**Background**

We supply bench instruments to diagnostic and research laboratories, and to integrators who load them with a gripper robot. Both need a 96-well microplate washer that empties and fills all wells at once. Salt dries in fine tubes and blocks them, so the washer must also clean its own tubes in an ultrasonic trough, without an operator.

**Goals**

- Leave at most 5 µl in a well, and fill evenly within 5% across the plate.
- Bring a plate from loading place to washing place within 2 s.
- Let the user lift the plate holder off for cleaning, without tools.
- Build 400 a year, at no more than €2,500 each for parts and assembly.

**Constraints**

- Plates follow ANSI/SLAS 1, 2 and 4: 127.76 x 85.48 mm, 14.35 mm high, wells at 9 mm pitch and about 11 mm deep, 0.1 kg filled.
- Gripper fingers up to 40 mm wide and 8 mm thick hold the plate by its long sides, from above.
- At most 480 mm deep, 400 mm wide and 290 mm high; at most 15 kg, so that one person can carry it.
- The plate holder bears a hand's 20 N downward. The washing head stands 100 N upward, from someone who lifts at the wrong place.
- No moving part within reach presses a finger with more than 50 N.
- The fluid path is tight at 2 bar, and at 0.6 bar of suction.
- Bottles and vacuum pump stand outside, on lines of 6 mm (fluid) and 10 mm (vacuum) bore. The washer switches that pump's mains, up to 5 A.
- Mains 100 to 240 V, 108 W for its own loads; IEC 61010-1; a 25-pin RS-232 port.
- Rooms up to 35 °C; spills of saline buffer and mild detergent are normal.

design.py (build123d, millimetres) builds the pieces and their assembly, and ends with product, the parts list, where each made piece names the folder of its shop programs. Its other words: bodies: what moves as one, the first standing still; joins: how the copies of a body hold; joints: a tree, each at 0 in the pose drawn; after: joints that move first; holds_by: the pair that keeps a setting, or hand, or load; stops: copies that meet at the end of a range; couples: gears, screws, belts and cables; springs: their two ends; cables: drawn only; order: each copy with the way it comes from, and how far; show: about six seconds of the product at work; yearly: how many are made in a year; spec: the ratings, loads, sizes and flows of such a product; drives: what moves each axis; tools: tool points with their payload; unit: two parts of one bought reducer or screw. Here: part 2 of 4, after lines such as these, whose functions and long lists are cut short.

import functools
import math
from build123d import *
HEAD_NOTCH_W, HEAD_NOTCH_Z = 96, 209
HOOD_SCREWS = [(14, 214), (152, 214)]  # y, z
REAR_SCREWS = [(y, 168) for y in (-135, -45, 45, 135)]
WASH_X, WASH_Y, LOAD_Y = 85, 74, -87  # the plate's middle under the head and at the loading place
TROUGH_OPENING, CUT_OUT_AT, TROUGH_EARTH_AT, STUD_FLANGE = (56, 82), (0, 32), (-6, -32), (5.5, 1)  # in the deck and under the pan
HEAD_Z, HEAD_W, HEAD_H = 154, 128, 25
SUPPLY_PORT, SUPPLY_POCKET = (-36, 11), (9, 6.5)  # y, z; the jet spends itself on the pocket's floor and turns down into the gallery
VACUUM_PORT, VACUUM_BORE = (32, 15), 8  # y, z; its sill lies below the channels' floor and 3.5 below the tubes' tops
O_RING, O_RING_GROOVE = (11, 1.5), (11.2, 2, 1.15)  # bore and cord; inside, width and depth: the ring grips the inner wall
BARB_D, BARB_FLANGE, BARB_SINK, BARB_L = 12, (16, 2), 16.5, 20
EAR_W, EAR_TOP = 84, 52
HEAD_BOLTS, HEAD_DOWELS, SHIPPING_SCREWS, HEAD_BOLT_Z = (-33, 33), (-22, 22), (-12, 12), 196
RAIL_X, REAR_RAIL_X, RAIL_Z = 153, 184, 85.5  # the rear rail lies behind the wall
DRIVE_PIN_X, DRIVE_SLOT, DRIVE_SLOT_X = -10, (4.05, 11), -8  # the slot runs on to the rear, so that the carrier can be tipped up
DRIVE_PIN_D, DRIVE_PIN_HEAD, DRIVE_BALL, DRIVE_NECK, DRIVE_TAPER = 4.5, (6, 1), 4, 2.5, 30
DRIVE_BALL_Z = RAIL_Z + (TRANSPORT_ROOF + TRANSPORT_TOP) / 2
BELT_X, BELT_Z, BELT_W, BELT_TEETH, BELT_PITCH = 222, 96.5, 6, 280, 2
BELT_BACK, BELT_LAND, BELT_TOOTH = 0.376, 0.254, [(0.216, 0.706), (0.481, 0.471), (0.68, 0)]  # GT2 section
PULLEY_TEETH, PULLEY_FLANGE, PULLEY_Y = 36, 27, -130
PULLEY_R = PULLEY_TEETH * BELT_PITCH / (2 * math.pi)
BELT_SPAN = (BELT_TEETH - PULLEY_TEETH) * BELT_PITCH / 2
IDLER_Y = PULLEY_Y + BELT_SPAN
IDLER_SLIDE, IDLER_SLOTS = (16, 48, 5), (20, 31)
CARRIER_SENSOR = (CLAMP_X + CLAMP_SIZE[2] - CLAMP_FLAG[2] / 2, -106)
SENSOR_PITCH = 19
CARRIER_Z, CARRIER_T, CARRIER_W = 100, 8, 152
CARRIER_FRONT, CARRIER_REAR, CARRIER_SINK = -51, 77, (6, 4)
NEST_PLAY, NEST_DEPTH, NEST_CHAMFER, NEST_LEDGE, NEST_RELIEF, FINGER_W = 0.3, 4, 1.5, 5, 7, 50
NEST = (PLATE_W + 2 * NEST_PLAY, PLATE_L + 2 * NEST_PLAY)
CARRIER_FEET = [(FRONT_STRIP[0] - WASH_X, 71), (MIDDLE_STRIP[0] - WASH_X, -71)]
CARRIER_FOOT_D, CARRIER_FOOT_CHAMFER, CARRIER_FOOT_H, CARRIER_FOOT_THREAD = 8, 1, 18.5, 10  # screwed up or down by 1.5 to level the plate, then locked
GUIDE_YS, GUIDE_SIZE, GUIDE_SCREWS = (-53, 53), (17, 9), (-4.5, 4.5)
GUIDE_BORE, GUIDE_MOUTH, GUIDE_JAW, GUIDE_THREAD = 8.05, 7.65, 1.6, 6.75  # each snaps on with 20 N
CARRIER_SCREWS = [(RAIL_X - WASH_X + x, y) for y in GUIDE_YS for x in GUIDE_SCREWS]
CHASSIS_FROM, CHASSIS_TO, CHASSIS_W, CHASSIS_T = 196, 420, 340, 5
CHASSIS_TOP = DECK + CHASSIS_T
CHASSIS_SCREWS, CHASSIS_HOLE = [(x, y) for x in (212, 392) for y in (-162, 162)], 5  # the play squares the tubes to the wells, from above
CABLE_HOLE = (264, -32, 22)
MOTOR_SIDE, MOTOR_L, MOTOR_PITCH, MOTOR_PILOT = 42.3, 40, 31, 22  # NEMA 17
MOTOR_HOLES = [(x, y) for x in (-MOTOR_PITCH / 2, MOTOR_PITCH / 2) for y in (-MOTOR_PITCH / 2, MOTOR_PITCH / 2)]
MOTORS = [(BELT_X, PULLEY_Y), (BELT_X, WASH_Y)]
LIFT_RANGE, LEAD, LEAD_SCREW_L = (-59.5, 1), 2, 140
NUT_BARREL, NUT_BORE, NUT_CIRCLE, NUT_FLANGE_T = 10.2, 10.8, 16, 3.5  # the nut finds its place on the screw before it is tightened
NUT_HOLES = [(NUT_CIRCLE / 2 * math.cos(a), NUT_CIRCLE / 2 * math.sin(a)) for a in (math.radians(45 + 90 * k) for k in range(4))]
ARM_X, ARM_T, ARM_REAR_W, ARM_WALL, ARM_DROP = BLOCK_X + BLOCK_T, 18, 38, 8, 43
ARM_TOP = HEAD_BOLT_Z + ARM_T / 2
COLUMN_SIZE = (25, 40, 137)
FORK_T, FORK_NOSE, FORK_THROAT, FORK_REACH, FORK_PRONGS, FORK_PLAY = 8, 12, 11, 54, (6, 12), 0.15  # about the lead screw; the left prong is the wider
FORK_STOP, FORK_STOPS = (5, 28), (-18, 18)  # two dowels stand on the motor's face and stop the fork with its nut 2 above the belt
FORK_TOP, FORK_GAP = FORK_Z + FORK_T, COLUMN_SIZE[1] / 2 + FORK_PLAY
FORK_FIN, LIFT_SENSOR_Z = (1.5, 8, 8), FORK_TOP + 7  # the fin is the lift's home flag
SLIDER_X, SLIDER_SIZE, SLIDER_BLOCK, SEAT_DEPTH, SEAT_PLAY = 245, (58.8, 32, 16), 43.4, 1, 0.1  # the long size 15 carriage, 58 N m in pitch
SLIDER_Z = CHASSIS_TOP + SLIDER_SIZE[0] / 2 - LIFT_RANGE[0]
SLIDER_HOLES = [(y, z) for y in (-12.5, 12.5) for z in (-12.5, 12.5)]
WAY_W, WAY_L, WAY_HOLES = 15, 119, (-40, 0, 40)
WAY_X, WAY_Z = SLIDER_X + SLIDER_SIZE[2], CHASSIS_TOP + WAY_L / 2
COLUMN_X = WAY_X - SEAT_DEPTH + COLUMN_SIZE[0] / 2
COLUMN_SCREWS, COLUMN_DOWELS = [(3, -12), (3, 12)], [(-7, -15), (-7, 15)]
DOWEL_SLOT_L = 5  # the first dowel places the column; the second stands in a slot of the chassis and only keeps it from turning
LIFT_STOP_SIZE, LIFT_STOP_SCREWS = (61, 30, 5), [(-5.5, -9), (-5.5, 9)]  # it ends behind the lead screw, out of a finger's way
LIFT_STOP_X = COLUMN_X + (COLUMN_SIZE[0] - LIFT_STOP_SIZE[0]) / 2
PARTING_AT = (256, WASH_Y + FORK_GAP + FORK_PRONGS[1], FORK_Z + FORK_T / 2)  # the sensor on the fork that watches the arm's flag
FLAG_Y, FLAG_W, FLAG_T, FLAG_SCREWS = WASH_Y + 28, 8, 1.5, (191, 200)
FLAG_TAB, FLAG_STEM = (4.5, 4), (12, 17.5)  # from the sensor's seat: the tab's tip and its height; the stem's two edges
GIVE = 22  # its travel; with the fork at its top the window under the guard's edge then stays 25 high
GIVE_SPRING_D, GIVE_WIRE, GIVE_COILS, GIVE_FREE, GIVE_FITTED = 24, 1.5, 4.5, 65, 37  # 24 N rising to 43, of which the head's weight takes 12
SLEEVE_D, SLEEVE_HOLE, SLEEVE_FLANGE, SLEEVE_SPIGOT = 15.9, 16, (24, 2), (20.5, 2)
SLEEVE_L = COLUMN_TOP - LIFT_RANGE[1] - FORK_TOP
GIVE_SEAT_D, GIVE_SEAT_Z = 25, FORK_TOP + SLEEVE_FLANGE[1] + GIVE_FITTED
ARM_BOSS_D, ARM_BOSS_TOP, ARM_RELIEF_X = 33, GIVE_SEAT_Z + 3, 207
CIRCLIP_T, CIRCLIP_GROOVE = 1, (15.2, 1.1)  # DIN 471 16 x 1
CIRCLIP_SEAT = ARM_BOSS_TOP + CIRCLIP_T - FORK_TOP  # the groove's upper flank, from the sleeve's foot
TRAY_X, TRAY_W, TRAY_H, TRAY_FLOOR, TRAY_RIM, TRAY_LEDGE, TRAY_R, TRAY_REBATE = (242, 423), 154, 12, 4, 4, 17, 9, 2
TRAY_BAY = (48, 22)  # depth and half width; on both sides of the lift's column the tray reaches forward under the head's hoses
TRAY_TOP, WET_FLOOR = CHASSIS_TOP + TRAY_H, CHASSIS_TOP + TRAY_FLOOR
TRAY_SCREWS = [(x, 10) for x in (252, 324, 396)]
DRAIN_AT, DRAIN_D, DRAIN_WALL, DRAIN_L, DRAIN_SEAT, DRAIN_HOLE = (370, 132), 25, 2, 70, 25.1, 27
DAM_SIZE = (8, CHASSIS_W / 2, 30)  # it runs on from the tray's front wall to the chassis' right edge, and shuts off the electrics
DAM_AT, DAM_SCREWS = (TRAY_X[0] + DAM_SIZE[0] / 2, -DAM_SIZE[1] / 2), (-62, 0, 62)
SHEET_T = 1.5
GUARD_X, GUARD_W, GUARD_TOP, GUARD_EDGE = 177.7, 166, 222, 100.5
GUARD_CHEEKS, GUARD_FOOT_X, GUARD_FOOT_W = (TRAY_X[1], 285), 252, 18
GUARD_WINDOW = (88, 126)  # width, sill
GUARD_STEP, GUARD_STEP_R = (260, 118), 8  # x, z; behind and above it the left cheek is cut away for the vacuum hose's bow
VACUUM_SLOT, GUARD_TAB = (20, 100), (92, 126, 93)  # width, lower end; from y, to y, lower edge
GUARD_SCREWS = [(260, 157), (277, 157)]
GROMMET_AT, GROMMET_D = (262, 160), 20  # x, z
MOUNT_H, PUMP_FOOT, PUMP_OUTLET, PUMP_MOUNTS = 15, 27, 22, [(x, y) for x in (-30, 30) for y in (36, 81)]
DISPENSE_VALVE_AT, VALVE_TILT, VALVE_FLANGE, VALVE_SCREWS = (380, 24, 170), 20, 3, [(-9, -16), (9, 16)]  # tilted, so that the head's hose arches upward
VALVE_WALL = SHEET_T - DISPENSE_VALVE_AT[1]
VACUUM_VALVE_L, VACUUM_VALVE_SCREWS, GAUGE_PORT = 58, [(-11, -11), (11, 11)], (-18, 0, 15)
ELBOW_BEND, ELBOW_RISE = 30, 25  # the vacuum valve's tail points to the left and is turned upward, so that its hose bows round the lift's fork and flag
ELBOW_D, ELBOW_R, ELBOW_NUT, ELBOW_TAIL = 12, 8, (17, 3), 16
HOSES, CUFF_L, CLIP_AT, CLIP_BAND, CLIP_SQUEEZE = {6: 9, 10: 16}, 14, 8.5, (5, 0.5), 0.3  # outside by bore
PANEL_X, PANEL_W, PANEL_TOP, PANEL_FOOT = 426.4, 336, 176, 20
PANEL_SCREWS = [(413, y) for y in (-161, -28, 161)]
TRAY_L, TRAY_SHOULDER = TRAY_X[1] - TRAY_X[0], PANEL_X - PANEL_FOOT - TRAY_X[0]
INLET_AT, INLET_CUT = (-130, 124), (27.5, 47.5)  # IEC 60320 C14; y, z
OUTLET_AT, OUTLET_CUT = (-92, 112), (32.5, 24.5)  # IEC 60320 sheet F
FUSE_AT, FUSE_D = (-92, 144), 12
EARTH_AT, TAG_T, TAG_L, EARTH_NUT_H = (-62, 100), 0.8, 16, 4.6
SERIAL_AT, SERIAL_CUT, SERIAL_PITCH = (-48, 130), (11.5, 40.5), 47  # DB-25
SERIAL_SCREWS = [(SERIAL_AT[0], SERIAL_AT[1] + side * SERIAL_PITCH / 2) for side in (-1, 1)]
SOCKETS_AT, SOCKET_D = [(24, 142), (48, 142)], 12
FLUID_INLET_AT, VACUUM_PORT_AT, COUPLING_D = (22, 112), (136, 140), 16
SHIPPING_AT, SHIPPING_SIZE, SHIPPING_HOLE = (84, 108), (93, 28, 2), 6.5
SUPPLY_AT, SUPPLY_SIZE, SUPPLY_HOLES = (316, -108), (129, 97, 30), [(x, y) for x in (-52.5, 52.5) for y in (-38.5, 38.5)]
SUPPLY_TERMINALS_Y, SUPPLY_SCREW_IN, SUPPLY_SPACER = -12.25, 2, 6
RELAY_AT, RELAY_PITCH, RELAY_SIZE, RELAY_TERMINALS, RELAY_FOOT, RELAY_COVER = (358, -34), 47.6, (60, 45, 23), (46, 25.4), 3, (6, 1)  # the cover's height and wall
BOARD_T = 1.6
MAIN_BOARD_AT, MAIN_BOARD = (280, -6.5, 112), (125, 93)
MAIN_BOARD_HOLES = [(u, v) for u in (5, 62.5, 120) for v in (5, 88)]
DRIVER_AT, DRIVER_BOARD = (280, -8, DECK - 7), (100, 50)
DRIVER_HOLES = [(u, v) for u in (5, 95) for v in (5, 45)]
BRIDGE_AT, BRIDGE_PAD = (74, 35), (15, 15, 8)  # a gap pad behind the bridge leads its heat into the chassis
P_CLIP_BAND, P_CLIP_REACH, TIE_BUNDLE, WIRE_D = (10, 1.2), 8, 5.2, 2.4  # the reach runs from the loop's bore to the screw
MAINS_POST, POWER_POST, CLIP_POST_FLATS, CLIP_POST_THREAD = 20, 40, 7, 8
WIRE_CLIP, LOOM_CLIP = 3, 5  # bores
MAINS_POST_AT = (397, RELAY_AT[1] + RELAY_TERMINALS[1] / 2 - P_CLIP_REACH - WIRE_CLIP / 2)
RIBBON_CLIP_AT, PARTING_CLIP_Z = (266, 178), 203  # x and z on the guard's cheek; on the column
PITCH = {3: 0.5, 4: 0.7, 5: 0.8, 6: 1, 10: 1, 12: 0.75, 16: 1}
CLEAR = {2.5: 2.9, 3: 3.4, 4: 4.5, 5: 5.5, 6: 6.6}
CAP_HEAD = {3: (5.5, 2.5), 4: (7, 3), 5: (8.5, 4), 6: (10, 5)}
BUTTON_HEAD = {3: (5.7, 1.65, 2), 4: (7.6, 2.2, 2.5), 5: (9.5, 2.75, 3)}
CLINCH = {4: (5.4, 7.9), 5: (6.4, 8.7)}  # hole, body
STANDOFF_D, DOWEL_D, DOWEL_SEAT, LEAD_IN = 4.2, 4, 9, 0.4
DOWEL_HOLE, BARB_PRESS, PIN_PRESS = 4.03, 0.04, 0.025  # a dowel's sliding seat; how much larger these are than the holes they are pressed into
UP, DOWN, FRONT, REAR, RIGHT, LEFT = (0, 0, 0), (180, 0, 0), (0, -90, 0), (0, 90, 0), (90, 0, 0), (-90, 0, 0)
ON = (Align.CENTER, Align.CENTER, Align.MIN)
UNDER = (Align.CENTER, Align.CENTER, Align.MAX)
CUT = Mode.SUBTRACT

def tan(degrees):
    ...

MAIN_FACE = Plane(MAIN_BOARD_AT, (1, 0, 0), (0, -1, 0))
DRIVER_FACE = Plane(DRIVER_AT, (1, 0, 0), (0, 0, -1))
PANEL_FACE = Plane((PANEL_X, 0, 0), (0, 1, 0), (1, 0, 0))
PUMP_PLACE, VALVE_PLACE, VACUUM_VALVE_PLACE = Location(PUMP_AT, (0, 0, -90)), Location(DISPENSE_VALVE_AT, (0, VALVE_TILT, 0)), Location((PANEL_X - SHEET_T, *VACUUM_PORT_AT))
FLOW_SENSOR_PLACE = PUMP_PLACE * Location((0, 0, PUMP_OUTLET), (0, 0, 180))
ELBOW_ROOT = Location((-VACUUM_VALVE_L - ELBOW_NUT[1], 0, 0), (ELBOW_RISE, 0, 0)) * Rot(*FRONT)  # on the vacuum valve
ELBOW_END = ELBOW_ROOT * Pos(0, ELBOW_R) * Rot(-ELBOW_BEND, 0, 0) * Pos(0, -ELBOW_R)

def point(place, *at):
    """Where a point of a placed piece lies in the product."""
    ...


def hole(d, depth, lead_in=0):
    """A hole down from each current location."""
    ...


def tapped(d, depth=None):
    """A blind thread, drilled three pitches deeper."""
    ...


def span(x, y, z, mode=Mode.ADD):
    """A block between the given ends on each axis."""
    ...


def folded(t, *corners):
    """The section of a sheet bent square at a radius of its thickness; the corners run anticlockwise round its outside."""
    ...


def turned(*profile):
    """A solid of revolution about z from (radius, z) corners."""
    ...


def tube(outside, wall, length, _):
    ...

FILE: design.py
def carrier_nest():
    """Room for an ANSI/SLAS plate, with gaps for a gripper's fingers."""
    with BuildSketch() as nest:
        Rectangle(*NEST)
        with GridLocations(NEST[0] - 3, NEST[1] - 3, 2, 2):
            Circle(NEST_RELIEF / 2)
        with Locations((-2, 0)):
            RectangleRounded(NEST[0] + 24, FINGER_W, 4)
    return nest.sketch


def make_carrier():
    half, toe = CARRIER_W / 2, CARRIER_FEET[0][0] - 5
    with BuildPart() as carrier:
        with BuildSketch() as outline:
            Polygon((CARRIER_FRONT, -half), (CARRIER_REAR, -half), (CARRIER_REAR, half), (toe, half), (toe, half - 11), (CARRIER_FRONT, half - 11), align=None)
            fillet(outline.vertices(), 4)
            RectangleRounded(NEST[0] - 2 * NEST_LEDGE, NEST[1] - 2 * NEST_LEDGE, 6, mode=CUT)
        extrude(amount=CARRIER_T)
        with BuildSketch(Plane.XY.offset(CARRIER_T)):
            add(carrier_nest())
        extrude(amount=-NEST_DEPTH, mode=CUT)
        with BuildSketch(Plane.XY.offset(CARRIER_T - NEST_CHAMFER)):  # leads the plate in
            add(carrier_nest())
        extrude(amount=NEST_CHAMFER, taper=-45, mode=CUT)
        for places, d in ((CARRIER_SCREWS, CLEAR[3]), (CARRIER_FEET, 3)):
            with Locations(*[(x, y, CARRIER_T) for x, y in places]):
                hole(d, CARRIER_T)
                hole(*CARRIER_SINK)
        with Locations((RAIL_X + DRIVE_PIN_X - WASH_X, 0, CARRIER_T)):
            hole(DRIVE_PIN_D, CARRIER_T, 0.25)
    return carrier.part


def drive_pin_outline():
    """(radius, z) corners from where the neck leaves the ball to the head's rim; z = 0 is the ball's centre."""
    ball, neck, shank, under = DRIVE_BALL / 2, DRIVE_NECK / 2, (DRIVE_PIN_D + PIN_PRESS) / 2, CARRIER_Z - DRIVE_BALL_Z
    r, z = ball * math.cos(math.radians(DRIVE_TAPER)), ball * math.sin(math.radians(DRIVE_TAPER))
    return [(r, z), (neck, z + (r - neck) / tan(DRIVE_TAPER)), (neck, under - 1), (shank, under), (shank, under + CARRIER_T), (DRIVE_PIN_HEAD[0] / 2, under + CARRIER_T)]


def make_drive_pin():
    """Its ball drives without play, and its neck lets the carrier tilt as it is snapped on or lifted off."""
    corners, tip = drive_pin_outline(), (0, -DRIVE_BALL / 2)
    rim, top = corners[-1][0], corners[-1][1] + DRIVE_PIN_HEAD[1]
    with BuildPart() as pin:
        with BuildSketch(Plane.XZ):
            with BuildLine():
                ThreePointArc(tip, (DRIVE_BALL / 2, 0), corners[0])
                Polyline(*corners, (rim, top), (0, top), tip)
            make_face()
        revolve(axis=Axis.Z)
    return pin.part


def make_carrier_guide():
    """Two springy jaws that snap over the rail; the origin lies on the rail's axis."""
    top, jaw, mouth = CARRIER_Z - RAIL_Z, GUIDE_BORE / 2 + GUIDE_JAW, GUIDE_MOUTH / 2
    with BuildPart() as guide:
        with BuildSketch(Plane.XZ) as outline:
            side = [(mouth, 0), (mouth, -2.2), (mouth + 0.9, -4), (jaw, -4), (jaw, 5), (GUIDE_SIZE[0] / 2, 5), (GUIDE_SIZE[0] / 2, top)]
            Polygon(*side, *[(-x, z) for x, z in side[::-1]], align=None)
            fillet([v for v in outline.vertices() if abs(abs(v.X) - jaw) < 0.01 and v.Y > 0], 2.2)
            Circle(GUIDE_BORE / 2, mode=CUT)
        extrude(amount=GUIDE_SIZE[1] / 2, both=True)
        with Locations(*[(x, 0, top) for x in GUIDE_SCREWS]):
            tapped(3, GUIDE_THREAD)
    return guide.part


def make_carrier_foot():
    with BuildPart() as foot:
        Cylinder(CARRIER_FOOT_D / 2, CARRIER_FOOT_H, align=ON)
        chamfer(foot.edges().group_by(Axis.Z)[0], CARRIER_FOOT_CHAMFER)
        with Locations((0, 0, CARRIER_FOOT_H)):
            tapped(3, CARRIER_FOOT_THREAD)
    return foot.part


# ---------------------------------------------------------------- chassis and lift

def chassis_holes():
    """The chassis plate's holes by their use."""
    return {
        "motor screws": [(mx + x, my + y) for mx, my in MOTORS for x, y in MOTOR_HOLES],
        "supply screws": [(SUPPLY_AT[0] + x, SUPPLY_AT[1] + y) for x, y in SUPPLY_HOLES],
        "column screws": [(COLUMN_X + x, WASH_Y + y) for x, y in COLUMN_SCREWS],
        "column dowels": [(COLUMN_X + x, WASH_Y + y) for x, y in COLUMN_DOWELS],
        "fork stops": [(BELT_X, WASH_Y + y) for y in FORK_STOPS],
        "dam": [(DAM_AT[0], DAM_AT[1] + y) for y in DAM_SCREWS],
        "standoffs": [tuple(DRIVER_FACE.from_local_coords(p))[:2] for p in DRIVER_HOLES],
        "sensor": [(CARRIER_SENSOR[0] + side * SENSOR_PITCH / 2, CARRIER_SENSOR[1]) for side in (-1, 1)],
        "idler": [(BELT_X, IDLER_Y + y) for y in IDLER_SLOTS],
        "pump": [point(PUMP_PLACE, x, y)[:2] for x, y in PUMP_MOUNTS],
        "relay": [(RELAY_AT[0] + side * RELAY_PITCH / 2, RELAY_AT[1]) for side in (-1, 1)],
    }


def chassis_threads():
    holes = chassis_holes()
    return holes["idler"] + holes["pump"] + holes["relay"] + holes["dam"] + TRAY_SCREWS + GUARD_SCREWS + PANEL_SCREWS + [MAINS_POST_AT]


def dowel_slot():
    """It points at the column's first dowel."""
    with BuildSketch() as slot:
        with Locations(chassis_holes()["column dowels"][1]):
            SlotOverall(DOWEL_SLOT_L, DOWEL_HOLE, rotation=90)
    return slot.sketch


def make_chassis():
    holes = chassis_holes()
    with BuildPart() as chassis:
        with BuildSketch():
            with Locations(((CHASSIS_FROM + CHASSIS_TO) / 2, 0)):
                RectangleRounded(CHASSIS_TO - CHASSIS_FROM, CHASSIS_W, 5)
            with Locations(CABLE_HOLE[:2]):
                Circle(CABLE_HOLE[2] / 2, mode=CUT)
            with Locations(DRAIN_AT):
                Circle(DRAIN_HOLE / 2, mode=CUT)
            with Locations((392, -100)):  # lets cooling air up to the supply
                with GridLocations(9, 1, 2, 1):
                    SlotOverall(70, 5, rotation=90, mode=CUT)
        extrude(amount=CHASSIS_T)
        for places, d, lead_in in ((MOTORS, MOTOR_PILOT + 0.1, 0), (holes["motor screws"] + holes["supply screws"], CLEAR[3], 0), (CHASSIS_SCREWS, CHASSIS_HOLE, 0),
                                   (holes["column screws"], CLEAR[5], 0), (holes["standoffs"], STANDOFF_D, 0), (holes["sensor"], 3, 0), (chassis_threads(), 4, 0),
                                   (holes["column dowels"][:1], DOWEL_HOLE, LEAD_IN), (holes["fork stops"], FORK_STOP[0] - 0.02, LEAD_IN)):
            with Locations(*[(x, y, CHASSIS_T) for x, y in places]):
                hole(d, CHASSIS_T, lead_in)
        extrude(dowel_slot(), amount=CHASSIS_T, mode=CUT)
        chamfer(chassis.edges(Select.LAST).group_by(Axis.Z)[-1], LEAD_IN)
        with Locations(*[Location((x, y, 0), DOWN) for x, y in MOTORS]):
            hole(MOTOR_PILOT + 0.1, 1, LEAD_IN)
    return chassis.part


def make_lift_column():
    depth, width, height = COLUMN_SIZE
    seat = SEAT_DEPTH - depth / 2
    with BuildPart() as column:
        Box(*COLUMN_SIZE, align=ON)
        span((-depth, seat), (-WAY_W / 2 - SEAT_PLAY, WAY_W / 2 + SEAT_PLAY), (0, height), CUT)
        with Locations(*[Location((seat, 0, WAY_Z + z - CHASSIS_TOP), FRONT) for z in WAY_HOLES]):
            tapped(3)
        with Locations(*[(x, y, height) for x, y in LIFT_STOP_SCREWS], Location((0, width / 2, PARTING_CLIP_Z - CHASSIS_TOP), LEFT)):
            tapped(4)
        with Locations(*[Location((x, y, 0), DOWN) for x, y in COLUMN_SCREWS]):
            tapped(5)
        with Locations(*[Location((x, y, 0), DOWN) for x, y in COLUMN_DOWELS]):
            hole(DOWEL_D - 0.02, DOWEL_SEAT, LEAD_IN)
        with Locations(*[Location((side * SENSOR_PITCH / 2, width / 2, LIFT_SENSOR_Z - CHASSIS_TOP), LEFT) for side in (-1, 1)]):
            tapped(3)
    return column.part


def lift_stop_holes():
    return [(COLUMN_X + x - LIFT_STOP_X, y, LIFT_STOP_SIZE[2]) for x, y in LIFT_STOP_SCREWS]


def make_lift_stop():
    """On top of the column, it stops the sleeve, and with it both the fork and the head."""
    with BuildPart() as stop:
        Box(*LIFT_STOP_SIZE, align=ON)
        with Locations(*lift_stop_holes()):
            hole(CLEAR[4], LIFT_STOP_SIZE[2])
    return stop.part


def make_lift_arm():
    """Its origin lies in the face that takes the head block, between the two bolts."""
    length, top, screw = SLIDER_X + SEAT_DEPTH - ARM_X, ARM_T / 2, BELT_X - ARM_X
    with BuildPart() as arm:
        with BuildSketch(Plane.XY.offset(-top)) as outline:
            side = [(0, EAR_W / 2), (22, EAR_W / 2), (length - 12, ARM_REAR_W / 2), (length, ARM_REAR_W / 2)]
            Polygon(*[(x, -y) for x, y in side], *side[::-1], align=None)
            fillet([v for v in outline.vertices() if 1 < v.X < length - 1], 12)
        extrude(amount=ARM_T)
        with Locations((screw, 0, top)):
            Cylinder(ARM_BOSS_D / 2, ARM_BOSS_TOP - ARM_TOP, align=ON)
        span((ARM_RELIEF_X - ARM_X, length - ARM_WALL), (-EAR_W, EAR_W), (-top, FORK_TOP + GIVE - HEAD_BOLT_Z), CUT)  # the fork rises into here
        span((length - ARM_WALL, length), (-ARM_REAR_W / 2, ARM_REAR_W / 2), (-ARM_DROP, -top))
        span((length - SEAT_DEPTH, length), (-SLIDER_SIZE[1] / 2 - SEAT_PLAY, SLIDER_SIZE[1] / 2 + SEAT_PLAY), (-ARM_DROP, top), CUT)
        with Locations(*[Location((length, y, SLIDER_Z + z - HEAD_BOLT_Z), REAR) for y, z in SLIDER_HOLES]):
            hole(CLEAR[3], ARM_WALL)
        with Locations(Location((screw, 0, -top), DOWN)):
            hole(GIVE_SEAT_D, GIVE_SEAT_Z - HEAD_BOLT_Z + top)
            hole(SLEEVE_HOLE, ARM_BOSS_TOP - HEAD_BOLT_Z + top)
        with Locations(*[(x - ARM_X, FLAG_Y - WASH_Y, top) for x in FLAG_SCREWS]):
            tapped(3)
        with Locations(*[Location((0, y, 0), FRONT) for y in HEAD_BOLTS]):
            tapped(6)
        with Locations(*[Location((0, y, 0), FRONT) for y in HEAD_DOWELS]):
            hole(DOWEL_D - 0.02, DOWEL_SEAT, LEAD_IN)
    return arm.part


def parting_screws():
    """In the fork's coordinates."""
    return [(PARTING_AT[0] - BELT_X + side * SENSOR_PITCH / 2, PARTING_AT[1] - WASH_Y, FORK_T / 2) for side in (-1, 1)]


def make_lift_fork():
    """It carries the nut, the home flag and the parting sensor, and the column between its prongs keeps it from turning. The arm's sleeve
    only rests on it: on a plate or a finger the head stays behind with its own weight of 12 N, and it can be lifted by hand."""
    halves, (thick, wide, high) = [FORK_GAP + prong for prong in FORK_PRONGS], FORK_FIN
    right, left = ([(-FORK_NOSE, FORK_NOSE), (half - 2 * FORK_NOSE, half), (FORK_REACH, half), (FORK_REACH, FORK_GAP), (FORK_THROAT, FORK_GAP)] for half in halves)
    with BuildPart() as fork:
        with BuildSketch() as outline:
            Polygon(*[(x, -y) for x, y in right], *left[::-1], align=None)
            fillet([v for v in outline.vertices() if v.X < FORK_REACH - 1], 3.5)
            fillet(outline.vertices().group_by(Axis.X)[-1], 1)
        extrude(amount=FORK_T)
        with Locations((COLUMN_X - BELT_X, halves[1] - wide / 2, FORK_T)):
            Box(thick, wide, high, align=ON)
        with Locations(Location((0, 0, 0), DOWN)):
            hole(NUT_BORE, FORK_T, LEAD_IN)
            with Locations(*NUT_HOLES):
                hole(3, FORK_T)
        with Locations(*[Location(at, LEFT) for at in parting_screws()]):
            tapped(3)
    return fork.part


def sleeve_outline():
    """(radius, z) corners from the top to the flange's rim."""
    r, (flange, thick), (spigot, high) = SLEEVE_D / 2, SLEEVE_FLANGE, SLEEVE_SPIGOT
    return [(r - LEAD_IN, SLEEVE_L), (r, SLEEVE_L - LEAD_IN), (r, thick + high), (spigot / 2, thick + high), (spigot / 2, thick), (flange / 2, thick), (flange / 2, 0)]


def make_lift_sleeve():
    """It stands on the fork, round the lead screw; the spring on its flange holds the arm up against its circlip."""
    floor, wide = CIRCLIP_GROOVE
    with BuildPart() as sleeve:
        add(turned((0, 0), *sleeve_outline()[::-1], (0, SLEEVE_L)))
        with BuildSketch(Plane.XY.offset(CIRCLIP_SEAT)):
            Circle(SLEEVE_D)
            Circle(floor / 2, mode=CUT)
        extrude(amount=-wide, mode=CUT)
        with Locations(Location((0, 0, 0), DOWN)):
            hole(NUT_BORE, SLEEVE_L, LEAD_IN)
    return sleeve.part

def make_lift_spring():
    return tube(GIVE_SPRING_D, GIVE_WIRE, GIVE_FITTED, 0)


def make_lift_flag():
    """Its origin lies on the arm's top, over the parting sensor's seat. The tab darkens the sensor only while the head is within 2 of its place on the fork."""
    front, bend, strip = FLAG_SCREWS[0] - 5 - PARTING_AT[0], FLAG_T / 2 - 2 * FLAG_T, FLAG_Y - PARTING_AT[1]
    (tip, high), (inner, outer), beam = FLAG_TAB, FLAG_STEM, PARTING_AT[2] - ARM_TOP
    section = folded(FLAG_T, (FLAG_T / 2, beam - high / 2), (FLAG_T / 2, FLAG_T), (front, FLAG_T))
    with BuildPart() as flag:
        with BuildSketch(Plane.XZ.offset(-outer)):
            add(section)
        extrude(amount=outer - tip)
        span((bend, FLAG_T), (tip, inner), (beam + high / 2, beam + GIVE + 6), CUT)  # the sensor passes beside the stem
        span((front, bend), (tip, outer), (0, FLAG_T), CUT)
        with BuildSketch():
            Polygon((front, strip - FLAG_W / 2), (front / 2, strip - FLAG_W / 2), (bend - 6, tip), (bend, tip), (bend, outer), (bend - 6, outer), (front, strip + FLAG_W / 2), align=None)
            with Locations(*[(x - PARTING_AT[0], strip) for x in FLAG_SCREWS]):
                Circle(CLEAR[3] / 2, mode=CUT)
        extrude(amount=FLAG_T)
    return flag.part


def in_tray(places, z):
    return [(x - TRAY_X[0], y, z) for x, y in places]


def make_drip_tray():
    """Its origin lies under its front right corner; the guard's feet stand on its two ledges."""
    (deep, half), ledge, rim = TRAY_BAY, GUARD_CHEEKS[1] - TRAY_X[0], TRAY_RIM
    bay = lambda wall: [(wall, WASH_Y + half + wall), (deep + wall, WASH_Y + half + wall), (deep + wall, WASH_Y - half - wall), (wall, WASH_Y - half - wall)]
    step = (ledge + GUARD_W - TRAY_W, TRAY_W)
    with BuildPart() as tray:
        with BuildSketch() as outline:
            Polygon((0, 0), (TRAY_L, 0), (TRAY_L, TRAY_W), step, (ledge, GUARD_W), (0, GUARD_W), *bay(0), align=None)
            fillet([v for v in outline.vertices() if ledge < v.X < TRAY_L], TRAY_R)
            fillet([v for v in outline.vertices() if not 0 < v.X < TRAY_L], 2)
        extrude(amount=TRAY_H)
        with BuildSketch(Plane.XY.offset(TRAY_FLOOR)) as basin:
            Polygon((rim, TRAY_LEDGE), (TRAY_L - rim, TRAY_LEDGE), (TRAY_L - rim, TRAY_W - rim), (rim, TRAY_W - rim), *bay(rim), align=None)
            fillet(basin.vertices(), TRAY_R)
        extrude(amount=TRAY_H, mode=CUT)
        span((TRAY_SHOULDER, TRAY_L), (0, TRAY_W), (0, TRAY_REBATE), CUT)  # the rear panel's foot slides in here
        with Locations(*in_tray(TRAY_SCREWS + GUARD_SCREWS + chassis_holes()["pump"], TRAY_H)):
            hole(CLEAR[4], TRAY_H)
        with Locations(*in_tray([DRAIN_AT], TRAY_FLOOR)):
            hole(DRAIN_SEAT, TRAY_FLOOR)
    return tray.part


def make_drain_pipe():
    return tube(DRAIN_D, DRAIN_WALL, DRAIN_L, 0)


def make_dam():
    with BuildPart() as dam:
        Box(*DAM_SIZE, align=ON)
        with Locations(*[(0, y, DAM_SIZE[2]) for y in DAM_SCREWS]):
            hole(CLEAR[4], DAM_SIZE[2])
    return dam.part


def valve_nuts():
    return [point(VALVE_PLACE, x, 0, z)[::2] for x, z in VALVE_SCREWS]


def main_standoffs():
    return [MAIN_FACE.from_local_coords(p) for p in MAIN_BOARD_HOLES]


def make_guard():
    t, (right, left), (width, sill) = SHEET_T, GUARD_CHEEKS, GUARD_WINDOW
    parked = HEAD_Z + EAR_TOP + LIFT_RANGE[0]
    plan = folded(t, (left, GUARD_W), (GUARD_X, GUARD_W), (GUARD_X, 0), (right, 0))
    right_foot = folded(t, (0, GUARD_EDGE), (0, TRAY_TOP), (GUARD_FOOT_W, TRAY_TOP))
    left_foot = folded(t, (GUARD_W - GUARD_FOOT_W, TRAY_TOP), (GUARD_W, TRAY_TOP), (GUARD_W, GUARD_EDGE))
    with BuildPart() as guard:
        with BuildSketch(Plane.XY.offset(GUARD_EDGE)):
            add(plan)
        extrude(amount=GUARD_TOP - GUARD_EDGE)
        for foot, start, end in ((right_foot, TRAY_X[0], right), (left_foot, GUARD_FOOT_X, left)):
            with BuildSketch(Plane.YZ.offset(start)):
                add(foot)
            extrude(amount=end - start)
        span((195, 240), (0, t), (GUARD_EDGE, 109), CUT)  # the belt clamp and its screws pass here
        with BuildSketch(Plane.XZ.offset(-GUARD_W)):
            with Locations(GUARD_STEP):
                RectangleRounded(left, GUARD_TOP, GUARD_STEP_R, align=(Align.MIN, Align.MIN))
        extrude(amount=t, mode=CUT)
        span((GUARD_X, GUARD_X + t), GUARD_TAB[:2], (GUARD_TAB[2], GUARD_EDGE))  # closes the vacuum hose's slot
        with BuildSketch(Plane.YZ.offset(GUARD_X)):
            with Locations((WASH_Y, (sill + HEAD_NOTCH_Z) / 2)):
                RectangleRounded(width, HEAD_NOTCH_Z - sill, 2)
            with Locations((WASH_Y + SUPPLY_PORT[0], sill)):
                Rectangle(13, 60)
            with Locations((WASH_Y + VACUUM_PORT[0], sill)):
                SlotOverall(2 * (sill - VACUUM_SLOT[1]), VACUUM_SLOT[0], rotation=90)
            with Locations((WASH_Y, parked + SHIPPING_SIZE[2] / 2)):  # takes the shipping bracket
                Rectangle(SHIPPING_SIZE[0] + 1, SHIPPING_SIZE[2] + 0.5)
            with Locations(*HOOD_SCREWS):
                Circle(CLINCH[5][0] / 2)
        extrude(amount=t, mode=CUT)
        with BuildSketch(Plane.XZ):
            with Locations(GROMMET_AT):
                Circle(GROMMET_D / 2)
            with Locations(*[(p.X, p.Z) for p in main_standoffs()]):
                Circle(STANDOFF_D / 2)
            with Locations(*valve_nuts(), RIBBON_CLIP_AT):
                Circle(CLINCH[4][0] / 2)
        extrude(amount=-t, mode=CUT)
        with Locations(*[(x, y, TRAY_TOP + t) for x, y in GUARD_SCREWS + TRAY_SCREWS]):
            hole(CLEAR[4], t)
    return guard.part


def shipping_nuts():
    return [(SHIPPING_AT[0] + y, SHIPPING_AT[1] + SHIPPING_SIZE[1] / 2 - SHIPPING_HOLE) for y in SHIPPING_SCREWS]


def vacuum_valve_screws():
    return [(VACUUM_PORT_AT[0] + y, VACUUM_PORT_AT[1] + z) for y, z in VACUUM_VALVE_SCREWS]


def make_rear_panel():
    section = folded(SHEET_T, (PANEL_X - PANEL_FOOT + 1, CHASSIS_TOP), (PANEL_X, CHASSIS_TOP), (PANEL_X, PANEL_TOP))
    with BuildPart() as panel:
        with BuildSketch(Plane.XZ):
            add(section)
        extrude(amount=PANEL_W / 2, both=True)
        with BuildSketch(PANEL_FACE):
            for at, size in ((INLET_AT, INLET_CUT), (OUTLET_AT, OUTLET_CUT), (SERIAL_AT, SERIAL_CUT)):
                with Locations(at):
                    RectangleRounded(*size, 1)
            for places, d in (([FUSE_AT], FUSE_D + 0.1), ([EARTH_AT], 4), (SOCKETS_AT, SOCKET_D + 0.1), ([FLUID_INLET_AT, VACUUM_PORT_AT], COUPLING_D + 0.1),
                              (REAR_SCREWS + shipping_nuts(), CLINCH[4][0]), (vacuum_valve_screws(), CLEAR[4]), (SERIAL_SCREWS, 3.2)):
                with Locations(*places):
                    Circle(d / 2)
        extrude(amount=-SHEET_T, mode=CUT)
        with Locations(*[(x, y, CHASSIS_TOP + SHEET_T) for x, y in PANEL_SCREWS]):
            hole(CLEAR[4], SHEET_T)
    return panel.part


def make_shipping_bracket():
    """Screwed on top of the lowered head block, it keys into the guard; in use it is kept on the rear panel."""
    with BuildPart() as bracket:
        with BuildSketch():
            RectangleRounded(*SHIPPING_SIZE[:2], 2)
            with Locations(*[(x, SHIPPING_SIZE[1] / 2 - SHIPPING_HOLE) for x in SHIPPING_SCREWS]):
                Circle(CLEAR[4] / 2, mode=CUT)
        extrude(amount=SHIPPING_SIZE[2])
    return bracket.part


def bare_board(size, holes):
    with BuildPart() as board:
        with BuildSketch():
            Rectangle(*size, align=(Align.MIN, Align.MIN))
            with Locations(*holes):
                Circle(1.6, mode=CUT)
        extrude(amount=BOARD_T)
    return board.part


def make_main_board():
    return bare_board(MAIN_BOARD, MAIN_BOARD_HOLES)


def make_driver_board():
    return bare_board(DRIVER_BOARD, DRIVER_HOLES)


# ---------------------------------------------------------------- bought parts

def headed(profile, key, top, deep):
    with BuildPart() as screw:
        add(turned(*profile))
        with BuildSketch(Plane.XY.offset(top)):
            RegularPolygon(key / 2, 6, major_radius=False)
        extrude(amount=-deep, mode=CUT)
    return screw.part


def shank(d, length):
    return [(0, -length), (0.38 * d, -length), (d / 2, 0.12 * d - length), (d / 2, 0)]


@functools.cache
def cap_screw(d, length):
    head, key = CAP_HEAD[d]
    return headed([*shank(d, length), (head / 2, 0), (head / 2, 0.9 * d), (0.45 * head, d), (0, d)], key, d, 0.55 * d)


@functools.cache
def button_screw(d, length, flange=0):
    head, high, key = BUTTON_HEAD[d]
    rim = [(flange / 2, 0), (flange / 2, 0.9), (0.46 * head, 1)] if flange else [(head / 2, 0), (head / 2, 0.15 * high), (0.45 * head, 0.4 * high)]
    return headed([*shank(d, length), *rim, (0.36 * head, 0.78 * high), (0.24 * head, high), (0, high)], key, high, 0.6 * high)


def ring(bore, outside, thick):
    return turned((bore / 2, 0), (outside / 2, 0), (outside / 2, thick), (bore / 2, thick))


def clinch_nut(d):
    seat, body = CLINCH[d]
    return turned((d / 2, -0.9), (seat / 2, -0.9), (seat / 2, 0), (body / 2, 0), (body / 2, 2), (d / 2, 2))


def dowel(length, d=DOWEL_D):
    r = d / 2
    return turned((0, 0), (r - 0.4, 0), (r, 0.4), (r, length - 0.4), (r - 0.4, length), (0, length))


def hexagon(flats, z0, z1, plane=Plane.XY):
    with BuildSketch(plane.offset(z0)) as outline:
        RegularPolygon(flats / 2, 6, major_radius=False)
    return extrude(outline.sketch, amount=z1 - z0)


@functools.cache
def hexagon_nut(d, flats, high):
    with BuildPart() as nut:
        hexagon(flats, 0, high)
        Cylinder(d / 2, high, align=ON, mode=CUT)
    return nut.part


def make_o_ring():
    bore, cord = O_RING
    with BuildPart() as seal:
        Torus((bore + cord) / 2, cord / 2)
    return seal.part


def make_tapping_screw():
    with BuildPart() as screw:
        add(turned((0, -6.5), (0.2, -6.5), (1.1, -4.7), (1.1, 0), (2.1, 0), (2.1, 1), (1.4, 1.8), (0, 1.8)))
        with Locations((0, 0, 1.8), Location((0, 0, 1.8), (0, 0, 90))):
            Box(2.2, 0.5, 1.1, align=UNDER, mode=CUT)
    return screw.part


def make_set_screw():
    return headed([*shank(4, 6), (0, 0)], 2, 0, 2.3)


def rubber_foot(top, bottom, high):
    return turned((2.2, 0), (2.2, -3), (4.5, -3), (4.5, -high), (bottom / 2 - 1, -high), (bottom / 2, 1 - high), (top / 2, 0))


def make_bush():
    return turned((4, 1), (4, -9), (4.7, -9), (5, -8.2), (5, 0), (7.5, 0), (7.5, 1))


def make_shoulder_screw():
    return headed([(0, -17), (1.5, -17), (2, -16.5), (2, -10), (2.5, -10), (2.5, 0), (4.25, 0), (4.25, 3.2), (3.9, 3.5), (0, 3.5)], 3, 3.5, 2)


def motor_block(top, tall):
    with BuildPart() as block:
        with Locations((0, 0, top)):
            Box(MOTOR_SIDE, MOTOR_SIDE, tall, align=UNDER)
        chamfer(block.edges().filter_by(Axis.Z), 4.5)
    return block.part


def make_motor_caps(shaft):
    with BuildPart() as caps:
        add([motor_block(0, 8), motor_block(9 - MOTOR_L, 9)])
        Cylinder(MOTOR_PILOT / 2, 2, align=ON)
        span((MOTOR_SIDE / 2, MOTOR_SIDE / 2 + 5), (-8, 8), (2 - MOTOR_L, 8 - MOTOR_L))  # keyed socket for the lead
        with Locations((0, 0, 2)):
            hole(shaft + 0.1, 9)
        with Locations(*MOTOR_HOLES):
            hole(3, 4.5)
    return caps.part


def make_motor_stator():
    return motor_block(-8, MOTOR_L - 17)


def make_motor_shaft():
    with BuildPart() as shaft:
        add(turned((0, -6.9), (2.5, -6.9), (2.5, 23.7), (2.2, 24), (0, 24)))
        span((-3, 3), (2, 3), (9, 24), CUT)
    return shaft.part


def make_lead_screw():
    return turned((0, -6.9), (4, -6.9), (4, LEAD_SCREW_L - 0.8), (3.2, LEAD_SCREW_L), (0, LEAD_SCREW_L))


def make_lead_nut():
    r = NUT_BARREL / 2
    with BuildPart() as nut:
        add(turned((4.05, -10), (r, -10), (r, 0), (11, 0), (11, NUT_FLANGE_T), (r, NUT_FLANGE_T), (r, 5), (4.05, 5)))
        with Locations(*[(x, y, NUT_FLANGE_T) for x, y in NUT_HOLES]):
            hole(3.5, NUT_FLANGE_T)
    return nut.part


def make_circlip():
    inner, band, lug, gap = CIRCLIP_GROOVE[0] / 2, 2.2, 3.7, 3.3
    with BuildPart() as circlip:
        with BuildSketch():
            with Locations((0, 0.2 * band)):
                Circle(inner + 0.8 * band)
            RectangleRounded(gap + 2 * lug, inner + lug, 1, align=(Align.CENTER, Align.MAX))
            Circle(inner + lug, mode=Mode.INTERSECT)
            Circle(inner, mode=CUT)
            Rectangle(gap, 2 * inner, align=(Align.CENTER, Align.MAX), mode=CUT)
            with Locations((-gap, -9), (gap, -9)):  # for the pliers
                Circle(0.85, mode=CUT)
        extrude(amount=CIRCLIP_T)
    return circlip.part


def make_pulley():
    r, rim = PULLEY_R - BELT_LAND, PULLEY_FLANGE / 2
    with BuildPart() as pulley:
        add(turned((2.5, 0), (8, 0), (8, 7), (rim, 7), (rim, 8), (r, 8), (r, 15), (rim, 15), (rim, 16), (2.5, 16)))
        with BuildSketch(Plane.XY.offset(8)):
            with PolarLocations(r, PULLEY_TEETH):
                Rectangle(1.5, 1.3)
        extrude(amount=7, mode=CUT)
        with Locations(Location((8, 0, 3.5), REAR), Location((0, 8, 3.5), LEFT)):
            hole(3, 6)
    return pulley.part


def make_pulley_screws():
    with BuildPart() as screws:
        for place in (Location((7.5, 0, 3.5), REAR), Location((0, 7, 3.5), LEFT)):  # the second bears on the flat
            with Locations(place):
                add(headed([(0, -5), (1.5, -5), (1.5, 0), (0, 0)], 1.5, 0, 2.5))
    return screws.part


def belt_point(s, h):
    """The point s along the pitch line and h outside it; the motor's pulley lies at the origin, the idler on x."""
    arc, r = math.pi * PULLEY_R, PULLEY_R + h
    back, s = divmod(s, BELT_SPAN + arc)
    x, y = (s, r) if s < BELT_SPAN else (BELT_SPAN + r * math.sin((s - BELT_SPAN) / PULLEY_R), r * math.cos((s - BELT_SPAN) / PULLEY_R))
    return (BELT_SPAN - x, -y) if back else (x, y)


def make_belt():
    tooth = [(u, -BELT_LAND - depth) for u, depth in BELT_TOOTH[::2]]
    inside = [belt_point((k + 0.5) * BELT_PITCH + u, h) for k in range(BELT_TEETH) for u, h in [(-u, h) for u, h in tooth[::-1]] + tooth]
    with BuildPart() as belt:
        with BuildSketch():
            with Locations((BELT_SPAN / 2, 0)):
                SlotCenterToCenter(BELT_SPAN, 2 * (PULLEY_R + BELT_BACK))
            Polygon(*inside[::-1], align=None, mode=CUT)
        extrude(amount=BELT_W / 2, both=True)
    return belt.part


def way_section(length, play):
    w, n = WAY_W / 2 + play, 6.3 + play
    side = [(w, -play), (w, 4.5), (n, 5.8), (n, 6.8), (w, 8), (w, 9.5 + play), (w - 0.5, 10 + play)]
    with BuildPart() as bar:
        with BuildSketch(Plane.YZ):
            Polygon(*side, *[(-y, z) for y, z in side[::-1]], align=None)
        extrude(amount=length / 2, both=True)
    return bar.part


def make_way():
    with BuildPart() as way:
        add(way_section(WAY_L, 0))
        with Locations(*[(x, 0, 10) for x in WAY_HOLES]):
            hole(3.5, 10)
            hole(6, 4.5)
    return way.part


def make_slider():
    length, width, height = SLIDER_SIZE
    with BuildPart() as slider:
        span((-SLIDER_BLOCK / 2, SLIDER_BLOCK / 2), (-width / 2, width / 2), (4, height))
        span((-length / 2, length / 2), (0.5 - width / 2, width / 2 - 0.5), (4, height - 0.6))
        add(way_section(length, 0.05), mode=CUT)
        with Locations(*[(z, y, height) for y, z in SLIDER_HOLES]):
            hole(3, 4)
    return slider.part


def make_home_sensor():
    with BuildPart() as sensor:
        Box(24.5, 6.3, 3.1, align=ON)
        Box(11.9, 6.3, 10.8, align=ON)
        span((-1.55, 1.55), (-4, 4), (3.1, 11), CUT)
        with Locations(*[(side * SENSOR_PITCH / 2, 0, 3.1) for side in (-1, 1)]):
            hole(3.3, 3.1)
    return sensor.part


def tail(bore, length):
    """A barbed tail for a hose of that bore, up from z = 0."""
    r = bore / 2
    return turned((r - 1, 0), (r, 0), (r, length - 8), (r + 0.5, length - 8), (r, length - 4), (r + 0.5, length - 4), (r - 0.3, length), (r - 1, length))


def make_coupling(tailed):
    """Panel socket for a quick hose coupling; the inlet's has a tail into the machine, the vacuum port's is screwed into its valve."""
    with BuildPart() as coupling:
        add(turned((0, -12), (COUPLING_D / 2, -12), (COUPLING_D / 2, 0), (10, 0), (10, 4), (9, 5), (0, 5)))
        if tailed:
            with Locations(Location((0, 0, -12), DOWN)):
                add(tail(6, 14))
        with Locations((0, 0, 5)):
            hole(11, 12)
            hole(4 if tailed else VACUUM_BORE, 20)
    return coupling.part


def make_pump():
    """Its origin lies between the ports; the inlet points to x, the outlet up, the motor along y."""
    foot = -PUMP_FOOT
    with BuildPart() as pump:
        with Locations(Location((0, 0, 0), LEFT)):
            add(turned((0, -14), (19, -14), (21, -12), (21, 14), (17, 14), (17, 22), (24, 28), (24, 93), (21, 96), (0, 96)))
        span((-37, 37), (28, 89), (foot, foot + 2))
        span((-12, 12), (30, 87), (foot + 2, -20))
        span((-8, 8), (66, 84), (20, 28))  # keyed socket for the lead
        Cylinder(9, PUMP_OUTLET, align=ON)
        with Locations(Location((0, 0, 0), REAR)):
            Cylinder(8, 23, align=ON)
            with Locations((0, 0, 23)):
                add(tail(6, 14))
                hole(4, 23)
        with Locations((0, 0, PUMP_OUTLET)):
            hole(10, 8)
            hole(4, 24)
        with Locations(*[(x, y, foot + 2) for x, y in PUMP_MOUNTS]):
            hole(CLEAR[4], 2)
    return pump.part


def make_pump_mount():
    return turned((0, -10), (2, -10), (2, 0), (7.5, 0), (7.5, MOUNT_H), (2, MOUNT_H), (2, MOUNT_H - 5), (0, MOUNT_H - 5))


def make_flow_sensor():
    with BuildPart() as sensor:
        Cylinder(5, 6, align=UNDER)
        hexagon(17, 0, 4)
        span((-12, 9), (-9, 9), (4, 20))
        with Locations((0, 0, 20)):
            add(tail(6, 14))
        Cylinder(2, 60, mode=CUT)
    return sensor.part


def make_dispense_valve():
    """Its inlet points up and its outlet to the front; the origin lies where they meet."""
    with BuildPart() as valve:
        span((-14, 14), (VALVE_WALL, 12), (-10, 10))
        span((-14, 14), (VALVE_WALL, VALVE_WALL + VALVE_FLANGE), (-21, 21))
        with Locations(Location((0, 12, 0), LEFT)):
            Cylinder(13, 34, align=ON)
        span((-19, -10), (24, 38), (-6, 6))  # keyed socket for the lead
        for place in (Location((0, 0, 10)), Location((-14, 0, 0), FRONT)):
            with Locations(place):
                add(tail(6, 14))
                hole(4, 14)
        with Locations(*[Location((x, VALVE_WALL, z), RIGHT) for x, z in VALVE_SCREWS]):
            hole(CLEAR[4], VALVE_FLANGE)
    return valve.part


def make_vacuum_valve():
    """Its origin lies in the outlet, in the face that is screwed to the rear panel."""
    front = -VACUUM_VALVE_L
    with BuildPart() as valve:
        span((front, 0), (-15, 15), (-15, 15))
        with Locations((front + 16, 0, 15)):
            Cylinder(15, 42, align=ON)
        span((front - 6, front + 4), (-7, 7), (34, 46))  # keyed socket for the lead
        hexagon(ELBOW_NUT[0], -ELBOW_NUT[1], 0, Plane(ELBOW_ROOT))  # locks the elbow
        with Locations(ELBOW_ROOT):
            hole(VACUUM_BORE, VACUUM_VALVE_L)
        with BuildSketch(Plane(ELBOW_ROOT)) as elbow:
            Circle(ELBOW_D / 2)
            Circle(VACUUM_BORE / 2, mode=CUT)
        revolve(elbow.sketch, Axis(point(ELBOW_ROOT, 0, ELBOW_R), -Plane(ELBOW_ROOT).x_dir), ELBOW_BEND)
        with Locations(ELBOW_END):
            add(tail(10, ELBOW_TAIL))
        with Locations(Location((0, 0, 0), REAR)):
            hole(COUPLING_D, 12)
        with Locations(*[Location((0, y, z), REAR) for y, z in VACUUM_VALVE_SCREWS]):
            hole(4, 10)
        with Locations(GAUGE_PORT):  # on the outlet side
            hole(10, 8)
            hole(3, 15)
    return valve.part


def make_vacuum_switch():
    with BuildPart() as switch:
        Cylinder(5, 6, align=UNDER)
        hexagon(14, 0, 6)
        add(turned((0, 6), (7, 6), (7, 26), (4, 26), (4, 32), (0, 32)))
    return switch.part


def make_supply():
    length, width, height = SUPPLY_SIZE
    with BuildPart() as supply:
        Box(*SUPPLY_SIZE, align=ON)
        span((length / 2 - 17, length / 2), (-width, width), (8, height), CUT)
        span((length / 2 - 14, length / 2 - 3), (SUPPLY_TERMINALS_Y - 34, SUPPLY_TERMINALS_Y + 34), (8, 18))  # seven terminals; their cover is left off
        with Locations((length / 2 - 8.5, SUPPLY_TERMINALS_Y, 18)):
            with GridLocations(1, 9.5, 1, 7):
                hole(6, 1.5)
        with Locations((-8.5, 0, height)):
            with GridLocations(30, 10, 3, 8):
                Box(22, 3, 2, mode=CUT)
        with Locations(*[Location((x, y, 0), DOWN) for x, y in SUPPLY_HOLES]):
            hole(3, SUPPLY_SCREW_IN + 1)
    return supply.part


def relay_recesses(top):
    for side in (-1, 1):
        span((side * 18.5, side * RELAY_SIZE[0] / 2), (-5.5, 5.5), (RELAY_FOOT, top), CUT)


def make_bridge_pad():
    """It stands at its free thickness; the board's screws squeeze it against the chassis."""
    with BuildPart() as pad:
        Box(*BRIDGE_PAD, align=ON)
    return pad.part


def make_relay():
    height = RELAY_SIZE[2]
    with BuildPart() as relay:
        Box(*RELAY_SIZE, align=ON)
        relay_recesses(height)
        with Locations(*[(side * RELAY_PITCH / 2, 0, RELAY_FOOT) for side in (-1, 1)]):
            hole(CLEAR[4], RELAY_FOOT)
        with Locations((0, 0, height)):
            with GridLocations(*RELAY_TERMINALS, 2, 2):
                hole(8, 1.5)
    return relay.part


def make_relay_cover():
    """Each terminal has a cell of its own, which the wire leaves at the relay's end."""
    (length, width, top), (high, wall) = RELAY_SIZE, RELAY_COVER
    with BuildPart() as cover:
        with Locations((0, 0, top)):
            Box(length, width, high, align=ON)
            with GridLocations(*RELAY_TERMINALS, 2, 2):
                Box(length - RELAY_TERMINALS[0] - 2 * wall, 12, high - wall, align=ON, mode=CUT)
            with GridLocations(length, RELAY_TERMINALS[1], 2, 2):
                Box(4 * wall, 4, high - 2 * wall, align=ON, mode=CUT)
            Box(32, width - 2 * wall, high - wall, align=ON, mode=CUT)
        relay_recesses(top + high)
    return cover.part


def clip_loop(d):
    """The middle of a P-clip's loop; the cable runs along y, and the screw stands at the origin."""
    return -P_CLIP_REACH - d / 2, 0, P_CLIP_BAND[1] + d / 2


@functools.cache
def p_clip(d):
    (wide, thick), (x, _, z) = P_CLIP_BAND, clip_loop(d)
    with BuildPart() as clip:
        with BuildSketch(Plane.XZ):
            with Locations((x, 0)):
                Rectangle(wide / 2 - x, 2 * thick, align=(Align.MIN, Align.MIN))  # both legs, drawn shut
            with Locations((x, z)):
                Circle(d / 2 + thick)
                Circle(d / 2, mode=CUT)
        extrude(amount=wide / 2, both=True)
        fillet(clip.edges().filter_by(Axis.Z).group_by(Axis.X)[-1], 4)
        with Locations((0, 0, 2 * thick)):
            hole(4.4, 2 * thick)
    return clip.part


def make_cable_tie():
    """The wires run along y, side by side on x."""
    r = TIE_BUNDLE / 2
    with BuildPart() as tie:
        with BuildSketch(Plane.XZ):
            Circle(r + 1)
            Circle(r, mode=CUT)
        extrude(amount=1.25, both=True)
        span((-2.5, 2.5), (-2.35, 2.35), (r + 0.2, r + 3.8))
    return tie.part


def clip_post(length):
    undercut = 1.5 * PITCH[4]
    with BuildPart() as post:
        Cylinder(0.59 * CLIP_POST_FLATS, length, align=ON)
        chamfer(post.edges().filter_by(GeomType.CIRCLE), 0.08 * CLIP_POST_FLATS)
        with BuildSketch():
            RegularPolygon(CLIP_POST_FLATS / 2, 6, major_radius=False, rotation=30)
        extrude(amount=length, mode=Mode.INTERSECT)
        with Locations((0, 0, length)):
            hole(4, CLIP_POST_THREAD)
        Cylinder(2 - 0.65 * PITCH[4], undercut, align=UNDER)
        with Locations((0, 0, -undercut)):
            Cylinder(2, CLIP_POST_THREAD - undercut, align=UNDER)
        chamfer(post.edges().group_by(Axis.Z)[0], 0.6 * PITCH[4])
    return post.part


def clip_places():
    """Each P-clip's seat and its loop's bore."""
    return {"Mains": (Location((*MAINS_POST_AT, CHASSIS_TOP + MAINS_POST), (0, 0, -90)), WIRE_CLIP),
            "Power": (Location((*chassis_holes()["relay"][0], CHASSIS_TOP + RELAY_FOOT + POWER_POST), (0, 0, 135)), LOOM_CLIP),
            "Ribbon": (Location((RIBBON_CLIP_AT[0], 0, RIBBON_CLIP_AT[1]), RIGHT) * Rot(0, 0, -90), LOOM_CLIP),
            "Parting": (Location((COLUMN_X, WASH_Y + COLUMN_SIZE[1] / 2, PARTING_CLIP_Z), LEFT) * Rot(0, 0, 180), WIRE_CLIP)}


def tie_places():
    """Over the supply's line and neutral, between inlet and fuse, and behind the relay."""
    return [Location((372, -143, 122), (-90, 0, 0)) * Rot(0, -90, 0), Location((385, -110, 141), (0, 0, 180)), Location((401, -63, 105), (0, 0, 180))]


def snap_in(cut, depth, tabs):
    """The body of a snap-in panel part with its flange, catches and shrouded tabs."""
    Box(cut[0] + 3.5, cut[1] + 4, 3, align=ON)
    with BuildSketch() as body:
        RectangleRounded(cut[0] - 0.3, cut[1] - 0.3, 1.5)
    extrude(body.sketch, amount=-depth)
    with BuildSketch(Plane.XZ) as catches:
        for side in (-1, 1):
            edge = cut[0] / 2
            Polygon(*[(side * x, z) for x, z in ((edge - 1, -7), (edge + 0.5, -SHEET_T), (edge - 1, -SHEET_T))][::side], align=None)
    extrude(catches.sketch, amount=4, both=True)
    with Locations(*[(x, y, -depth) for x, y in tabs]):
        Box(2, 5.5, 8, align=UNDER)


INLET_TABS, OUTLET_TABS = [(-8, 12), (8, 12), (0, -16)], [(-8, 4), (8, 4), (0, -6)]  # line, neutral, earth


def make_inlet():
    with BuildPart() as inlet:
        snap_in(INLET_CUT, 24, INLET_TABS)
        span((-12, 12), (-21.5, -5.5), (-13, 3), CUT)  # IEC 60320 C14
        with Locations((-7, -15.5, -13), (7, -15.5, -13), (0, -11.5, -13)):
            Box(2, 4, 12, align=ON)
        span((-11, 11), (-3, 4), (3, 3.6))  # fuse drawer
        span((-9, 9), (8, 20), (3, 5))  # rocker
    return inlet.part


def make_outlet():
    with BuildPart() as outlet:
        snap_in(OUTLET_CUT, 22, OUTLET_TABS)
        span((-13.5, 13.5), (-10, 10), (-14, 3), CUT)  # IEC 60320 sheet F
        span((-11.5, 11.5), (-7.8, 7.8), (-14, 3))
        with Locations((-7, -2, 3), (7, -2, 3), (0, 2, 3)):
            Box(2.3, 4.5, 15, align=UNDER, mode=CUT)
    return outlet.part


def make_fuse_holder():
    with BuildPart() as holder:
        add(turned((0, -32), (2, -32), (2, -27), (FUSE_D / 2, -27), (FUSE_D / 2, 0), (7.5, 0), (7.5, 2), (5.5, 2), (5.5, 5), (0, 5)))
        span((-0.6, 0.6), (-4, 4), (4, 5), CUT)
    return holder.part


def make_socket(pins):
    with BuildPart() as socket:
        add(turned((0, -12), (SOCKET_D / 2, -12), (SOCKET_D / 2, 0), (7.5, 0), (7.5, 1.5), (6, 1.5), (6, 5.5), (4.6, 5.5), (4.6, -3), (0, -3)))
        with Locations((0, 0, -3)):
            with PolarLocations(2.5, pins):
                Cylinder(0.5, 6, align=ON)
    return socket.part


def make_serial_plug():
    with BuildPart() as plug:
        Box(12.5, 53, 1, align=ON)
        with BuildSketch():
            RectangleRounded(SERIAL_CUT[0] - 0.4, SERIAL_CUT[1] - 0.4, 2)
        extrude(amount=-8)
        with BuildSketch() as shell:  # DB-25
            Polygon((-4.2, -19.5), (4.2, -18), (4.2, 18), (-4.2, 19.5), align=None)
            fillet(shell.vertices(), 2.4)
            offset(amount=-0.5, mode=CUT)
        extrude(amount=5.6)
        for x, count in ((-1.42, 13), (1.42, 12)):
            with Locations((x, 0)):
                with GridLocations(1, 2.77, 1, count):
                    Cylinder(0.5, 5, align=ON)
        with GridLocations(1, SERIAL_PITCH, 1, 2):
            Cylinder(1.6, 1, align=ON, mode=CUT)
    return plug.part


def make_jack_screw():
    with BuildPart() as screw:
        hexagon(5, 0, 4.5)
        Cylinder(1.5, 6.5, align=UNDER)
        with Locations((0, 0, 4.5)):
            hole(2.5, 3.5)
    return screw.part


def make_earth_tag():
    with BuildPart() as tag:
        Cylinder(4, TAG_T, align=ON)
        span((-2, 2), (0, 9), (0, TAG_T))
        span((-2.5, 2.5), (8, TAG_L), (0, 5))
        Cylinder(2.15, TAG_T, align=ON, mode=CUT)
    return tag.part


def make_earth_nut():
    with BuildPart() as nut:
        add(turned((0, 0), (5, 0), (5, 0.8), (3.5, 1.5), (0, 1.5)))  # the flange's teeth are left off
        hexagon(7, 0, EARTH_NUT_H)
        Cylinder(2, EARTH_NUT_H, align=ON, mode=CUT)
    return nut.part


def stud(length):
    return turned((0, 0), (2, 0), (2, length - 0.5), (1.55, length), (0, length))


def make_weld_stud():
    flange, thick = STUD_FLANGE
    return turned((0, 0), (flange / 2, 0), (flange / 2, thick), (2, thick), (2, 9.5), (1.55, 10), (0, 10))

def make_grommet():
    r = GROMMET_D / 2
    return turned((7.5, -2), (r + 2.5, -2), (r + 2.5, 0), (r, 0), (r, SHEET_T), (r + 2.5, SHEET_T), (r + 2.5, SHEET_T + 2), (7.5, SHEET_T + 2))


def make_snap_bushing():
    r, top = CABLE_HOLE[2] / 2 - 0.05, CHASSIS_T
    with BuildPart() as bushing:
        add(turned((9.5, -3), (r - 0.3, -3), (r + 0.55, -0.1), (r, -0.1), (r, top), (r + 1.5, top), (r + 1.5, top + 1.5), (9.5, top + 1.5)))
        with Locations((0, 0, top - 1)):
            with PolarLocations(r, 4):  # slits between its four fingers
                Box(6, 2, 2 * top, align=UNDER, mode=CUT)
    return bushing.part


def hose_ends():
    """Each barb's tip, with z along the barb, by the hose's bore; the last of each list moves with the head."""
    return {6: [Location((PANEL_X - 26, *FLUID_INLET_AT), FRONT), PUMP_PLACE * Location((37, 0, 0), REAR), FLOW_SENSOR_PLACE * Pos(0, 0, 34), VALVE_PLACE * Pos(0, 0, 24),
                VALVE_PLACE * Location((-28, 0, 0), FRONT), on_head(ARM_X + BARB_L, *SUPPLY_PORT, REAR)],
            10: [VACUUM_VALVE_PLACE * ELBOW_END * Pos(0, 0, ELBOW_TAIL), on_head(ARM_X + BARB_L, *VACUUM_PORT, REAR)]}


def make_hose_end(bore):
    """The length of a hose that lies on a barb."""
    return turned((bore / 2, -CUFF_L), (HOSES[bore] / 2, -CUFF_L), (HOSES[bore] / 2, 0), (bore / 2, 0))


def make_ear_clip(bore):
    r, (wide, thick) = HOSES[bore] / 2 - CLIP_SQUEEZE, CLIP_BAND
    with BuildPart() as clip:
        with BuildSketch(Plane.XY.offset(-CLIP_AT)):
            Circle(r + thick)
            with Locations((-r, 0)):
                RectangleRounded(6, 3.5, 0.8)
            Circle(r, mode=CUT)
        extrude(amount=-wide)
    return clip.part
